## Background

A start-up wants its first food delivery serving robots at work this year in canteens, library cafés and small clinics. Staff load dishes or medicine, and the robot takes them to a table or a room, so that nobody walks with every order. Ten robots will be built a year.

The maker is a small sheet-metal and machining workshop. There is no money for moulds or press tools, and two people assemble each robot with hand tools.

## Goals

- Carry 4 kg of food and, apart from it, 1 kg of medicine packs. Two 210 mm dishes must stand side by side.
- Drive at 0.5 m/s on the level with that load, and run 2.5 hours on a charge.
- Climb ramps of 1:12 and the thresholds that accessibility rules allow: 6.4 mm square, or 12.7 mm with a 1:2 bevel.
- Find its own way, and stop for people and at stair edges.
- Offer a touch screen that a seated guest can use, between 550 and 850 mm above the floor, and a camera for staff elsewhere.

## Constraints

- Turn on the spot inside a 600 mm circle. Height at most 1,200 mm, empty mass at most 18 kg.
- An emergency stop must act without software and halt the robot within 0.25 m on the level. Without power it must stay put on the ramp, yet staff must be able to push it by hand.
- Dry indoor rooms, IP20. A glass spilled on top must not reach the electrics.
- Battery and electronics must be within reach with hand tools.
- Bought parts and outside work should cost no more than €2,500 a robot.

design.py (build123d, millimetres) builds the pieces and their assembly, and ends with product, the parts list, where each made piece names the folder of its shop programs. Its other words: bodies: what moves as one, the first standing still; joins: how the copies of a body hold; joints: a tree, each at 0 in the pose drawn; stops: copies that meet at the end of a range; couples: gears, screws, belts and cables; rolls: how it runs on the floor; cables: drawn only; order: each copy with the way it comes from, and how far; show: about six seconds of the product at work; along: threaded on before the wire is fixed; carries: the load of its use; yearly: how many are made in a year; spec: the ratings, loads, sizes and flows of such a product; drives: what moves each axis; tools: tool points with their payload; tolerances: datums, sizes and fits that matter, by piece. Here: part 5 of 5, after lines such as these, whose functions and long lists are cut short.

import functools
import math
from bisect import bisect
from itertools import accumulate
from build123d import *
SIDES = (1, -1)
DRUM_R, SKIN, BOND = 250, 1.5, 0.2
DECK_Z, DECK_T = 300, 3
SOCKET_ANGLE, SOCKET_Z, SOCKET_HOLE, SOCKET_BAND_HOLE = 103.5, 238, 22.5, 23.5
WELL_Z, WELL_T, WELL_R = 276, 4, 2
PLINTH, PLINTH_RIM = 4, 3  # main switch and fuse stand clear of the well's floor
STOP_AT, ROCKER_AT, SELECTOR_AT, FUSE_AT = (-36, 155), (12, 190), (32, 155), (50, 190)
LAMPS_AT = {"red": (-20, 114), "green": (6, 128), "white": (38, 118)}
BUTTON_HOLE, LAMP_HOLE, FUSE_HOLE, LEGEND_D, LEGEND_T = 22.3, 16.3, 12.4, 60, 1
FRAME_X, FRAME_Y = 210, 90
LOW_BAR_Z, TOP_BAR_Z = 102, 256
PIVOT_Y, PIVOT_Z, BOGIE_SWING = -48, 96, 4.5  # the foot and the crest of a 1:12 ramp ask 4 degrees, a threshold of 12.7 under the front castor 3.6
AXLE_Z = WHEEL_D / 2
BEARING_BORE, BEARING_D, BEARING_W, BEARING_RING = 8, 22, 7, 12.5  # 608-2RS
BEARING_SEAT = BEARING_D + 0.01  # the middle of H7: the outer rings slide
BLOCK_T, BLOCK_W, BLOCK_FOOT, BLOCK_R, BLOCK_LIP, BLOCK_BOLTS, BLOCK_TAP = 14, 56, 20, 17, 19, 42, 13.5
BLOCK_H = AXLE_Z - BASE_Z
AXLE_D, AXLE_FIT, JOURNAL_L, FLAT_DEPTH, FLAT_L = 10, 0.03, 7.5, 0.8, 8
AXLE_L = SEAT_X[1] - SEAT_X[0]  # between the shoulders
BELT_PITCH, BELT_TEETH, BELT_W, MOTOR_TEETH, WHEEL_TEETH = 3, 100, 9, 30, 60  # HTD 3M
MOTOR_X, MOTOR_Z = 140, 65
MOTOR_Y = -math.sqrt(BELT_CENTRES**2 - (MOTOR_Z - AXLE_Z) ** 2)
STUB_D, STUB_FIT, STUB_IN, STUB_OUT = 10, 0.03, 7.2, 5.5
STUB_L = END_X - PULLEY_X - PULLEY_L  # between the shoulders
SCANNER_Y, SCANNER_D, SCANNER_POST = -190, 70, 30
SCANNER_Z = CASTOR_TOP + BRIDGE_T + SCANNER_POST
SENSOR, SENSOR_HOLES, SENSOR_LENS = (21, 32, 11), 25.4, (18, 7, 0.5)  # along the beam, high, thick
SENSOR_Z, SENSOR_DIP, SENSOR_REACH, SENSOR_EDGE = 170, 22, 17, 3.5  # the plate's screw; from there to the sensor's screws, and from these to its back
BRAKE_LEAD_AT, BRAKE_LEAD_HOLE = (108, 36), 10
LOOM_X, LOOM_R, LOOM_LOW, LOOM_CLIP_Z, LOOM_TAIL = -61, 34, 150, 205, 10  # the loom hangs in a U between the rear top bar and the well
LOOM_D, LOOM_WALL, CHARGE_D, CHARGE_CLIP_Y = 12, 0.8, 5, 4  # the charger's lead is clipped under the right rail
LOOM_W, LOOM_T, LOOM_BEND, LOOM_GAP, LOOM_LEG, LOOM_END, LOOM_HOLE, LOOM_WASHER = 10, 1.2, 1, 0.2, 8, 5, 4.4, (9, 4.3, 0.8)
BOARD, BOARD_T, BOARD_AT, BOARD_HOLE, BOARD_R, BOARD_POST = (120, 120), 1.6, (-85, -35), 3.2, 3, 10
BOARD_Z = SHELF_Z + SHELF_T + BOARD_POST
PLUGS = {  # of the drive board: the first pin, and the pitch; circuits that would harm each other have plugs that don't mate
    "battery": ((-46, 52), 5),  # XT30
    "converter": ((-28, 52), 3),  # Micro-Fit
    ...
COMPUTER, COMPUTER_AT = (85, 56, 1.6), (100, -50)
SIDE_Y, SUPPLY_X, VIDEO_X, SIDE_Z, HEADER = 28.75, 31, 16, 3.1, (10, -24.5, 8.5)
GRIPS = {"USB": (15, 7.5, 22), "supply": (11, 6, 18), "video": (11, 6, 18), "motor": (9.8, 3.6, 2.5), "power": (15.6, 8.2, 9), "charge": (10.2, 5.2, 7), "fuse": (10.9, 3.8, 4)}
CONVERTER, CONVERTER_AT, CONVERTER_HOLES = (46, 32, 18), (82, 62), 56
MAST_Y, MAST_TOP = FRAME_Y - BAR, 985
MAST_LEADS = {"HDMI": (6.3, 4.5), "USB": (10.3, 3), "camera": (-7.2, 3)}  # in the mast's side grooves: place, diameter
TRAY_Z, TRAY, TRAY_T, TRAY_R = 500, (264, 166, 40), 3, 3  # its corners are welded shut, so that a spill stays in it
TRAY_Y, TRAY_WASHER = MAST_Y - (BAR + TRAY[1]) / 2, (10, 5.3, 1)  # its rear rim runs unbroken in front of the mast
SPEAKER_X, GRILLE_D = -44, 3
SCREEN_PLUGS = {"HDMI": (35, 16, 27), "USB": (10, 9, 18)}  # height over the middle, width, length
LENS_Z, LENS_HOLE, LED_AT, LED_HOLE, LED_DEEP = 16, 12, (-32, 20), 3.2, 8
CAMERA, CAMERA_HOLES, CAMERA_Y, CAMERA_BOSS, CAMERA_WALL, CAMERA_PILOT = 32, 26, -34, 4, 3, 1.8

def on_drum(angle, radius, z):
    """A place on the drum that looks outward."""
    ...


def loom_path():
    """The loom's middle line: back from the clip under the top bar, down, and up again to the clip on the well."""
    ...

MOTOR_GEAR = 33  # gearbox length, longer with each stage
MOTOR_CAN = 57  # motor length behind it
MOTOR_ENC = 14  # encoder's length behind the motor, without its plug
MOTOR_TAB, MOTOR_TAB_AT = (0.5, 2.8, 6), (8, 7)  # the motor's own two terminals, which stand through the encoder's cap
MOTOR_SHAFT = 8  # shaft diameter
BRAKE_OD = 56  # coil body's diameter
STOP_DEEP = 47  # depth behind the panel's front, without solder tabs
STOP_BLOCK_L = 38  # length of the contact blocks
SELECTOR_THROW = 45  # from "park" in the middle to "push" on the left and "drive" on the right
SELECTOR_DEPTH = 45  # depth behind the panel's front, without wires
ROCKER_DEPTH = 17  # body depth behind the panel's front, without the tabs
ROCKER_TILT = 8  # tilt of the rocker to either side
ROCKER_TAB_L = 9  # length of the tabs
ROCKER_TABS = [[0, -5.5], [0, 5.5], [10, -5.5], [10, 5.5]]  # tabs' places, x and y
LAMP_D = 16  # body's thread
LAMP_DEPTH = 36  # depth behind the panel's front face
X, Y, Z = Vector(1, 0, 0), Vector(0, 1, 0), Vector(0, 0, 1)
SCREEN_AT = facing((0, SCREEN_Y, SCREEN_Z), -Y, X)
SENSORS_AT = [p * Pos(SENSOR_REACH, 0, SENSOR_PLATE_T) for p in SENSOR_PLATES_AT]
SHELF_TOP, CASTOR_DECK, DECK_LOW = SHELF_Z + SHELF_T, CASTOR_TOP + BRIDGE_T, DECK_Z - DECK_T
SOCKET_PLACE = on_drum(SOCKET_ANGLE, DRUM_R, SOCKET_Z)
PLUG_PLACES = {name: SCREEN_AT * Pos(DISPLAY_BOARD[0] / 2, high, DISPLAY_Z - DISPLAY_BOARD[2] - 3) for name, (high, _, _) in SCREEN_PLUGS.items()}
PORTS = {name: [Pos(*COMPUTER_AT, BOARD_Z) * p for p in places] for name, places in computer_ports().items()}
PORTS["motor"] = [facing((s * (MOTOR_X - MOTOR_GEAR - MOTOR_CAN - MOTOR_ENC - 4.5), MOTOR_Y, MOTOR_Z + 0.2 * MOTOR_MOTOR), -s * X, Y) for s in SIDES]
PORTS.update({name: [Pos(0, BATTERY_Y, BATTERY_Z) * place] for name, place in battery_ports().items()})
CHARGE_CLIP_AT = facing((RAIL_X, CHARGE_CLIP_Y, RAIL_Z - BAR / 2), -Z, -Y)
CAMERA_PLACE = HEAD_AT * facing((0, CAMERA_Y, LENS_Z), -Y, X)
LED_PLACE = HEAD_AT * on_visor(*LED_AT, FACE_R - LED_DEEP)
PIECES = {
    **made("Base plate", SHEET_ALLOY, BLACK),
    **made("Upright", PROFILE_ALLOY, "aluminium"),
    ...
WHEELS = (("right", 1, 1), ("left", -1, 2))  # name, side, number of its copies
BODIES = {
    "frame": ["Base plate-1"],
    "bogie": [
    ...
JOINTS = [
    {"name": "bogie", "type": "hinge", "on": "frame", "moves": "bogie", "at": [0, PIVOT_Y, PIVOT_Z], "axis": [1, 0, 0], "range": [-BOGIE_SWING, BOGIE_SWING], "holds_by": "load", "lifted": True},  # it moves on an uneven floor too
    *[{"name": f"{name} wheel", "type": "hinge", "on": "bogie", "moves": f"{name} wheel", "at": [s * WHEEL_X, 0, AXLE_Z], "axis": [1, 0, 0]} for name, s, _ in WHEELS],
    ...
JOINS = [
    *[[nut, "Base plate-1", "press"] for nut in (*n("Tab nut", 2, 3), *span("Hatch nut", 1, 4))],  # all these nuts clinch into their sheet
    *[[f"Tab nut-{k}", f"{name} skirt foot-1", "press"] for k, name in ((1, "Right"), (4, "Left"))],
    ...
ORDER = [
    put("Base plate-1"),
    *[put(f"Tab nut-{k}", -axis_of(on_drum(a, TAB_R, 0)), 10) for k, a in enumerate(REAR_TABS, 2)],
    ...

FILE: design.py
# Supply rails
#   battery   12.8 V, 12 Ah: 15 A blade fuse in the pack, 10 A panel fuse, both poles of the main switch, plug "battery" of the drive board; 1.25 mm2
#   drives    12.8 V, 6.8 A at most, 7.5 A blade fuse: through a transistor that charges the capacitors with about 3 A, to the two motor bridges and the brakes
#   auxiliary 12.8 V, 2.6 A resettable fuse: controller module, stop loop with the relays' coils, lamps, floor sensors, and the brakes while the robot is pushed
#   logic     5 V, 5 A: converter on plug "converter" behind a 3 A fuse; computer, scanner, and by USB display and camera
#   charge    14.6 V, 3 A: socket, three cores to plug "charger", 5 A fuse, blocking diode, plug "pack", two cores to the pack and its fuse; 1 mm2
# Loads and inputs
#   left and right motor     bridges U1 and U2, limited to 2.6 A, through relays K1 and K2; plugs "left motor", "right motor"; 0.75 mm2 to the motor's own tabs
#                            a relay that has dropped leaves its motor open
#   left and right brake     0.75 A each, from the drive rail through transistors Q8 and Q6, which the latch holds on; plugs "left brake", "right brake"
#                            controller D11 keeps them closed while each is tried at the start, and pulses them down to half the voltage once they are open; without supply they hold 2 x 1 N m, 32 N at the tyres
#   left and right encoder   controller D2, D3 and D4, D7; plugs "left encoder", "right encoder"; four cores to the motor's 2 mm plug
#   stop button, selector    in series, they feed a latch that holds the relays and the drive rail's transistor: either cuts the drives in two ways; plug "stop"
#                            once dropped, the latch waits for a pulse from the controller's A3; A4 reads the loop, A1 the drive rail
#                            at "push" the selector feeds the brakes alone, through the stop button; with a flat battery they slip under a push of 32 N
#   floor sensors            controller A7, A6, A2 and D12; plugs "floor 1" to "floor 4"; three cores
#                            each conducts while it sees the floor at its usual distance: a step down, a foot or a broken lead stops travel that way
#   charging socket          its break contact is the latch's return, so nothing drives while a charger is plugged in
#   lamps                    white: auxiliary rail, green: drive rail, red: controller A5, while the drives are cut; plug "lamps"
#   controller               computer's serial pins; plug "serial"; three cores
#   scanner                  computer's USB for data; a 5 V lead of its own, as the computer's sockets give only 1.2 A together
#   display                  computer's HDMI and USB, up the mast's right groove; the speaker hangs on its amplifier
#   camera                   computer's USB, up the mast's left groove; the head lamp hangs on its board
# The leads to the well run in one braided loom, 215 long between its clips: enough for the raised shell, and it hangs no lower than 130.
# The leads in the mast come down past their sockets to a drip loop over the shelf's slot.
# The crimp housings on the drive board's plugs and the push-on sleeves at motors, fuse and main switch are left off

BEND_RADII = 3.6  # in diameters
POWER_D, MOTOR_WIRE_D, SIGNAL_D, FINE_D, CORED_D, USB_D, PACK_LEAD_D = 3, 2, 1.4, 1, 3, 3, 4.5
BATTERY_PITCH = 7.2  # XT60
PLUG_Z, CHARGE_Z = BOARD_Z + BOARD_T + 1, 166
POWER_LAY = [tuple(p.position)[:2] for p in PolarLocations(2.2, 4, 45)]  # how the wires lie in the loom
SIGNAL_LAY = [(0, 0), *(tuple(p.position)[:2] for turn in (-10, 10) for p in PolarLocations(4.1, 4, turn))]


def runs(d, *corners):
    """The points and ways of straight runs, with a bend at each corner."""
    points = [Vector(corner) for corner in corners]
    ways = [(b - a).normalized() for a, b in zip(points, points[1:])]
    through = [(points[0], ways[0])]
    for corner, a, b in zip(points[1:], ways, ways[1:]):
        back = BEND_RADII * d * math.tan(math.radians(a.get_angle(b)) / 2)
        through += [(corner - a * back, a), (corner + b * back, b)]
    return [*through, (points[-1], ways[-1])]


def cable(d, colour, fixed, rocking=()):
    """Through these points of the frame, then those of the bogie."""
    through = [[body, [round(v, 2) for v in point], [round(v, 4) for v in way]] for body, points in (("frame", fixed), ("bogie", rocking)) for point, way in points]
    return {"d": d, "finish": f"{colour} plastic", "through": through}


def lead(d, colour, *corners):
    return cable(d, colour, runs(d, *corners))


def bogie_lead(d, colour, *corners):
    """Its last bends hang free, and take up the bogie's swing."""
    through = runs(d, *corners)
    return cable(d, colour, through[:-4], through[-1:])


def from_board(plug, pin, z):
    """Up from a pin of the drive board, counted from 0, to that height."""
    (first, row), pitch = PLUGS[plug]
    x, y = BOARD_AT[0] + first + pin * pitch, BOARD_AT[1] + row
    return [(x, y, PLUG_Z), (x, y, z)]


def from_port(name, k, length):
    return [(PORTS[name][k] * Pos(0, 0, GRIPS[name][2] + out)).position for out in (0, length)]


def up_to(terminal, z):
    x, y, _ = terminal
    return [(x, y, z), terminal]


def from_battery(name, aside, out, far, high, x, z):
    """Out of the plug on the pack's rear face, round a loop that lets the pack out through its hatch, and up through the shelf."""
    start, turn = (point + aside * X for point in from_port(name, 0, out))
    return [start, turn, (far, turn.Y, turn.Z), (far, turn.Y, high), (x, turn.Y, high), (x, turn.Y, z)]


def loom_lead(d, colour, lay, start, z, terminal, *entry):
    """Up to the loom, through it, and from that height to a terminal under the well."""
    inside = [(point + lay[0] * X + lay[1] * X.cross(way), way) for point, way in LOOM_LINE]
    mouth, end = inside[0][0], inside[-1][0]
    return cable(d, colour, runs(d, *start, mouth - 24 * Y, mouth)[:-1] + inside + runs(d, end, (end.X, end.Y, z), *up_to(terminal, z), *entry)[1:])


def battery_lead(colour, side, z, terminal):
    lay = POWER_LAY[2 + (side > 0)]
    return loom_lead(POWER_D, colour, lay, from_battery("power", side * BATTERY_PITCH / 2, 14 + 2 * side, -116, 86, LOOM_X + lay[0], 200), z, terminal)


def switched_lead(colour, pin, z, terminal):
    return loom_lead(POWER_D, colour, POWER_LAY[1 - pin], from_board("battery", pin, 186), z, terminal)


def signal_lead(colour, k, plug, pin, terminal, *entry):
    """The k-th of the nine wires to stop button, selector and lamps."""
    return loom_lead(SIGNAL_D, colour, SIGNAL_LAY[k], from_board(plug, pin, 176), 221 + 0.75 * k, terminal, *entry)


def brake_lead(name, side, z):
    """Down through its hole in the shelf, to the rim of the coil."""
    x, y = side * BRAKE_LEAD_AT[0], BRAKE_LEAD_AT[1]
    out = (Y + Z).normalized()
    fixed = runs(CORED_D, *from_board(f"{name} brake", 0.5, z), (x, y, z), (x, y, SHELF_TOP + BRAKE_LEAD_HOLE))
    return cable(CORED_D, "black", fixed, [(Vector(x, 0, AXLE_Z) + out * BRAKE_OD / 2, -out)])


def sensor_lead(k, plug, x):
    """Down from a floor sensor, along the outer groove of the low bar to that place, and over the board."""
    place, high = SENSORS_AT[k], 154
    side, end = (math.copysign(1, v) for v in (place.position.X, place.position.Y))
    start, below = ((place * Pos(SENSOR[0] / 2 - SENSOR_EDGE, side * end * (SENSOR[1] / 2 + out), SENSOR[2] / 2)).position for out in (0, 4))
    groove, outside = end * (FRAME_Y + 6.3), end * (FRAME_Y + 17)
    low = [(below.X, outside), (side * 165, outside), (side * 150, groove), (x + side * 36, groove), (x + side * 20, outside), (x, outside)]
    return lead(CORED_D, "grey", start, below, *[(*p, LOW_BAR_Z) for p in low], (x, outside, high), *from_board(f"floor {plug}", 1, high)[::-1])


def to_motor(k, x, lane):
    """Down in front of the cross bar, along the motor and round to one of its two tabs or to the encoder's plug."""
    tip = MOTOR_X - MOTOR_GEAR - MOTOR_CAN - MOTOR_ENC - MOTOR_TAB[2] + 1
    tabs = [Vector(SIDES[k] * tip, MOTOR_Y - s * MOTOR_TAB_AT[0], MOTOR_Z - MOTOR_TAB_AT[1]) for s in SIDES]
    end, (front, turn) = (*tabs, from_port("motor", k, 1)[0])[lane], ((-110, 18), (-113, 14), (-120, 7))[lane]
    return [(x, front, end.Z), (SIDES[k] * turn, front, end.Z), (SIDES[k] * turn, end.Y, end.Z), end]


def left_lead(d, colour, plug, pin, lane, x):
    start, rest = from_board(plug, pin, 148), to_motor(1, x, lane)
    return bogie_lead(d, colour, *start, (*rest[0][:2], start[1][2]), *rest)


def right_lead(d, colour, plug, pin, lane, y, x):
    """It comes down beside the board and lies along the front of the shelf."""
    start, rest, low, beside = from_board(plug, pin, (153, 156, 146)[lane]), to_motor(0, x, lane), SHELF_TOP + 3.5, BOARD_AT[0] + BOARD[0] / 2 + 5
    return bogie_lead(d, colour, *start, (beside, y, start[1][2]), (beside, y, low), (x, y, low), (*rest[0][:2], low), *rest)


def charger_lead():
    """Through its clip under the rail, round a loop that is long enough for the raised shell, and to the socket."""
    seat, turn = (CHARGE_CLIP_AT * Pos(0, 0, CHARGE_D / 2 + LOOM_T)).position, on_drum(SOCKET_ANGLE, 200, SOCKET_Z).position
    loop = [(turn.X, seat.Y, seat.Z), (turn.X, seat.Y, 180), (turn.X, turn.Y, 180)]
    return lead(CHARGE_D, "black", *from_board("charger", 1, 210), seat - 60 * X, *loop, turn, (SOCKET_PLACE * Pos(0, 0, -16)).position)


def lamp_lead(colour, side, pin):
    x, y = LAMPS_AT[colour]
    return signal_lead(colour if side < 0 else "black", pin + 3, "lamps", pin, (x + side * (LAMP_D / 4 + 0.5), y, WELL_Z + 5 - LAMP_DEPTH))


def drip_loop(name, x, high, low, z):
    """Down beside the mast to that low point, then up its groove."""
    groove = MAST_LEADS[name][0]
    return [(x, MAST_Y, high), (x, MAST_Y, low), (groove, MAST_Y, low), (groove, MAST_Y, z)]


def to_screen(name, x, high, low):
    """Round its drip loop, up the mast's right groove, and round behind the screen to its plug."""
    end = (PLUG_PLACES[name] * Pos(SCREEN_PLUGS[name][2] - 4, 0, -14)).position
    rear = MAST_Y + 15
    return [*drip_loop(name, x, high, low, end.Z), (34, MAST_Y, end.Z), (60, rear, end.Z), (end.X, rear, end.Z), end]


LOOM_LINE = [(path @ (k / 16), path % (k / 16)) for path in [loom_path()] for k in range(17)]
FUSE_TABS = [(FUSE_AT[0], FUSE_AT[1] + y, WELL_Z + PLINTH - 40) for y in (-3.5, 3.5)]
SWITCH_TABS = [(ROCKER_AT[0] + x, ROCKER_AT[1] + y, WELL_Z + PLINTH - ROCKER_DEPTH - ROCKER_TAB_L + 1) for x, y in ROCKER_TABS]
STOP_ENDS = [Vector(*STOP_AT, WELL_Z + LEGEND_T + 8 - STOP_DEEP) + s * (STOP_BLOCK_L / 2 - 5.5) * Y for s in (-1, 1)]
SELECTOR_FEEDS, SELECTOR_ENDS = ([Vector(*SELECTOR_AT, WELL_Z + 8 - SELECTOR_DEPTH) + (x, y, 0) for x in (-10, 10)] for y in (-16.5, 16.5))
CONVERTER_IN = [Vector(CONVERTER_AT[0] + x, CONVERTER_AT[1] - CONVERTER[1] / 2, SHELF_TOP + 7) for x in (-16, -10)]
CONVERTER_OUT = [Vector(CONVERTER_AT[0] + x, CONVERTER_AT[1] - CONVERTER[1] / 2, SHELF_TOP + 7) for x in (19, 10)]
SERIAL_PINS = Vector(*COMPUTER_AT, BOARD_Z + COMPUTER[2]) + HEADER + 16 * X
SCANNER_SUPPLY, SCANNER_USB = (Vector(s * 18, SCANNER_Y, SCANNER_Z - 7) for s in SIDES)
CAMERA_USB = (CAMERA_PLACE * Pos(0, 0, -3)).position
DISPLAY_LEAD, SCANNER_LEAD, CAMERA_LEAD = (from_port("USB", k, length) for k, length in ((1, 16), (2, 30), (3, 40)))
VIDEO_LEAD = from_port("video", 0, 18)

CABLES = [
    battery_lead("red", -1, 228, FUSE_TABS[0]),
    lead(POWER_D, "red", *up_to(FUSE_TABS[1], 218)[::-1], *up_to(SWITCH_TABS[3], 218)),
    switched_lead("red", 0, 240, SWITCH_TABS[1]),
    battery_lead("black", 1, 232, SWITCH_TABS[2]),
    switched_lead("black", 1, 236, SWITCH_TABS[0]),
    lead(PACK_LEAD_D, "black", *from_battery("charge", 0, 17, 30, 96, -44, CHARGE_Z), *from_board("pack", 0.5, CHARGE_Z)[::-1]),
    charger_lead(),
    *[lead(MOTOR_WIRE_D, colour, *from_board("converter", pin, z), (-100, end.Y - 16, z), (end.X, end.Y - 16, z), end - 16 * Y, end) for pin, colour, z, end in zip((0, 1), ("red", "black"), (158, 154), CONVERTER_IN[::-1])],
    lead(USB_D, "black", *from_port("supply", 0, 10), CONVERTER_OUT[0] - 12 * Y, CONVERTER_OUT[0]),
    bogie_lead(USB_D, "black", CONVERTER_OUT[1], CONVERTER_OUT[1] - 24 * Y, *[(36, y, CONVERTER_OUT[1].Z) for y in (CONVERTER_OUT[1].Y - 24, -114)], (36, -114, SCANNER_SUPPLY.Z), SCANNER_SUPPLY + 18 * X, SCANNER_SUPPLY),
    left_lead(MOTOR_WIRE_D, "red", "left motor", 0, 0, -116),
    left_lead(MOTOR_WIRE_D, "red", "left motor", 1, 1, -92),
    left_lead(CORED_D, "black", "left encoder", 1.5, 2, -73),
    right_lead(MOTOR_WIRE_D, "blue", "right motor", 0, 0, -94, 72),
    right_lead(MOTOR_WIRE_D, "blue", "right motor", 1, 1, -91, 116),
    right_lead(CORED_D, "black", "right encoder", 1.5, 2, -85, 124),
    brake_lead("left", -1, 146),
    brake_lead("right", 1, 162),
    *[sensor_lead(k, plug, x) for k, (plug, x) in enumerate(((4, -50), (3, -58), (2, -42), (1, -76)))],
    signal_lead("yellow", 0, "stop", 2, STOP_ENDS[1] + 12 * Y, STOP_ENDS[1]),
    lead(SIGNAL_D, "yellow", STOP_ENDS[0], STOP_ENDS[0] - 10 * Y, SELECTOR_FEEDS[0] - 9 * Y, SELECTOR_FEEDS[0]),
    lead(SIGNAL_D, "yellow", SELECTOR_FEEDS[0], *[feed - 9 * Y for feed in SELECTOR_FEEDS], SELECTOR_FEEDS[1]),
    *[signal_lead("yellow", k + 1, "stop", 4 * k, end + 9 * Y, end) for k, end in enumerate(SELECTOR_ENDS)],
    *[lamp_lead(colour, side, 2 * k + (side > 0)) for k, colour in enumerate(LAMPS_AT) for side in (-1, 1)],
    lead(CORED_D, "grey", *from_board("serial", 0, 154), *up_to(SERIAL_PINS, 154)),
    lead(USB_D, "black", *DISPLAY_LEAD, DISPLAY_LEAD[1] + 30 * Y, (45, 20, 196), *to_screen("USB", 36, 196, 128)),
    bogie_lead(USB_D, "black", *SCANNER_LEAD, SCANNER_LEAD[1] - 30 * Y, (-36, -114, SCANNER_LEAD[1].Z), (-36, -114, SCANNER_USB.Z), SCANNER_USB - 18 * X, SCANNER_USB),
    lead(USB_D, "black", *CAMERA_LEAD, CAMERA_LEAD[1] + 50 * Y, (-32, 30, 160), *drip_loop("camera", -32, 160, 122, CAMERA_USB.Z), CAMERA_USB + 12 * Y, CAMERA_USB),
    lead(MAST_LEADS["HDMI"][1], "black", *VIDEO_LEAD, (VIDEO_LEAD[1].X, VIDEO_LEAD[1].Y, 172), *to_screen("HDMI", 42, 172, 122)),
    *[lead(FINE_D, colour, *[(SCREEN_AT * Pos(*p)).position for p in ((SPEAKER_X + s * 1.6, 11, 7.8), (SPEAKER_X + s * 1.6, 22 - s, 8.6), (20 - s, 22 - s, 9.2), (20 - s, 7, 9.2))]) for s, colour in zip(SIDES, ("red", "black"))],
    *[lead(FINE_D, colour, *[(LED_PLACE * Pos(s * 1.25, 0, z)).position for z in (-4, -15)], (CAMERA_PLACE * Pos(-CAMERA / 2, LED_AT[1] - LENS_Z + s * 1.25, BOARD_T / 2)).position) for s, colour in zip(SIDES, ("red", "black"))],
]

WHEEL_RATIO = WHEEL_TEETH / MOTOR_TEETH
BELT_YIELD, MOTOR_RATED, MOTOR_PEAK, MOTOR_RPM = 0.95, 0.9, 1.15, 200  # the speed is that without load; the bridges' limit of 2.6 A sets the peak, and keeps the belt's pull to 80 N

product = {
    "name": "Food delivery serving robot",
    "yearly": 10,
    "pieces": PIECES,
    "bodies": BODIES,
    "joins": JOINS,
    "joints": JOINTS,
    "stops": [{"joint": "bogie", "at": s * BOGIE_SWING, "between": ["Brake plate-1", "Limit screw-1"]} for s in SIDES],
    "couples": [{"follows": f"{name} motor", "drive": f"{name} wheel", "between": [f"Motor pulley-{k}", f"Axle pulley-{k}"], "belt": f"Belt-{k}"} for name, _, k in WHEELS],
    "drives": [
        *[{"joint": f"{name} wheel", "by": [f"Gearbox-{k}", f"Motor shaft-{k}"], "rated": round(MOTOR_RATED * WHEEL_RATIO * BELT_YIELD, 1), "peak": round(MOTOR_PEAK * WHEEL_RATIO * BELT_YIELD, 1), "speed": 6 * MOTOR_RPM / WHEEL_RATIO, "brake": True} for name, _, k in WHEELS],
        {"joint": "scanner", "by": ["Laser scanner base-1", "Laser scanner turret-1"], "rated": 0.005, "peak": 0.015, "speed": 1980},
    ],
    "tools": [{"on": "Deck-1", "at": [0, 0, DECK_Z], "payload_kg": 4}, {"on": "Tray-1", "at": [0, TRAY_Y, TRAY_Z + TRAY_T], "payload_kg": 1}],
    "carries": [{"on": ["Deck-1"], "newtons": 40}, {"on": ["Tray-1"], "newtons": 10}],
    "rolls": {"along": [0, -1, 0], "wheels": [["right wheel", "Tyre-1"], ["left wheel", "Tyre-2"], ["front castor wheel", "Castor wheel-1"], ["rear castor wheel", "Castor wheel-2"]]},
    "tolerances": {
        "Bearing block": {"general": "ISO 2768-fH", "datums": [[10, -BLOCK_H, -BLOCK_T / 2], [0, -BLOCK_H / 2, 0]], "features": [{"at": [0, 0, -BEARING_W / 2], "d": BEARING_SEAT, "size": [-0.01, 0.011], "position": 0.05, "ra": 1.6}]},
        "Axle": {"general": "ISO 2768-fH", "datums": [[AXLE_D / 2 - 0.6, 0, 0], [0, (AXLE_D - AXLE_FIT) / 2, AXLE_L / 2]], "features": [{"at": [0, 0, z], "d": BEARING_BORE, "size": [0, 0.007], "position": 0.03, "ra": 0.8} for z in (-JOURNAL_L / 2, AXLE_L + JOURNAL_L / 2)]},
        "Pulley pin": {"general": "ISO 2768-mK", "datums": [[0, (MOTOR_SHAFT - STUB_FIT) / 2, -STUB_IN / 2], [STUB_D / 2 - 0.5, 0, 0]], "features": [{"at": [0, 0, STUB_L + STUB_OUT / 2], "d": BEARING_BORE, "size": [0, 0.007], "position": 0.03, "ra": 0.8}]},
    },
    "cables": CABLES,
    "order": ORDER,
    "show": [
        {"move": {"main switch": 2 * ROCKER_TILT}, "seconds": 0.3},
        {"light": True, "move": {"selector": -SELECTOR_THROW, "scanner": 360}, "seconds": 0.6, "steady": True},
        {"move": {"roll": 700, "scanner": 1440}, "seconds": 2.4},
        {"move": {"scanner": 1800}, "seconds": 0.8, "steady": True},
        {"move": {"roll": 620, "scanner": 2160, "front castor swivel": 180, "rear castor swivel": -180}, "seconds": 0.6, "steady": True},
        {"move": {"roll": 0, "scanner": 3240}, "seconds": 2},  # back to where the scene began; at work the robot turns round instead
    ],
    "spec": {
        "size": [2 * DRUM_R, 2 * DRUM_R, 1064],
        "grams": 14000,  # a first estimate; the pieces and leads come to about 16000
        "ip": 20,
        "volts": 12.8,
        "watts": 51,  # an estimate, for steady driving with its load, the brakes held open
        "run_hours": 2.5,
    },
}
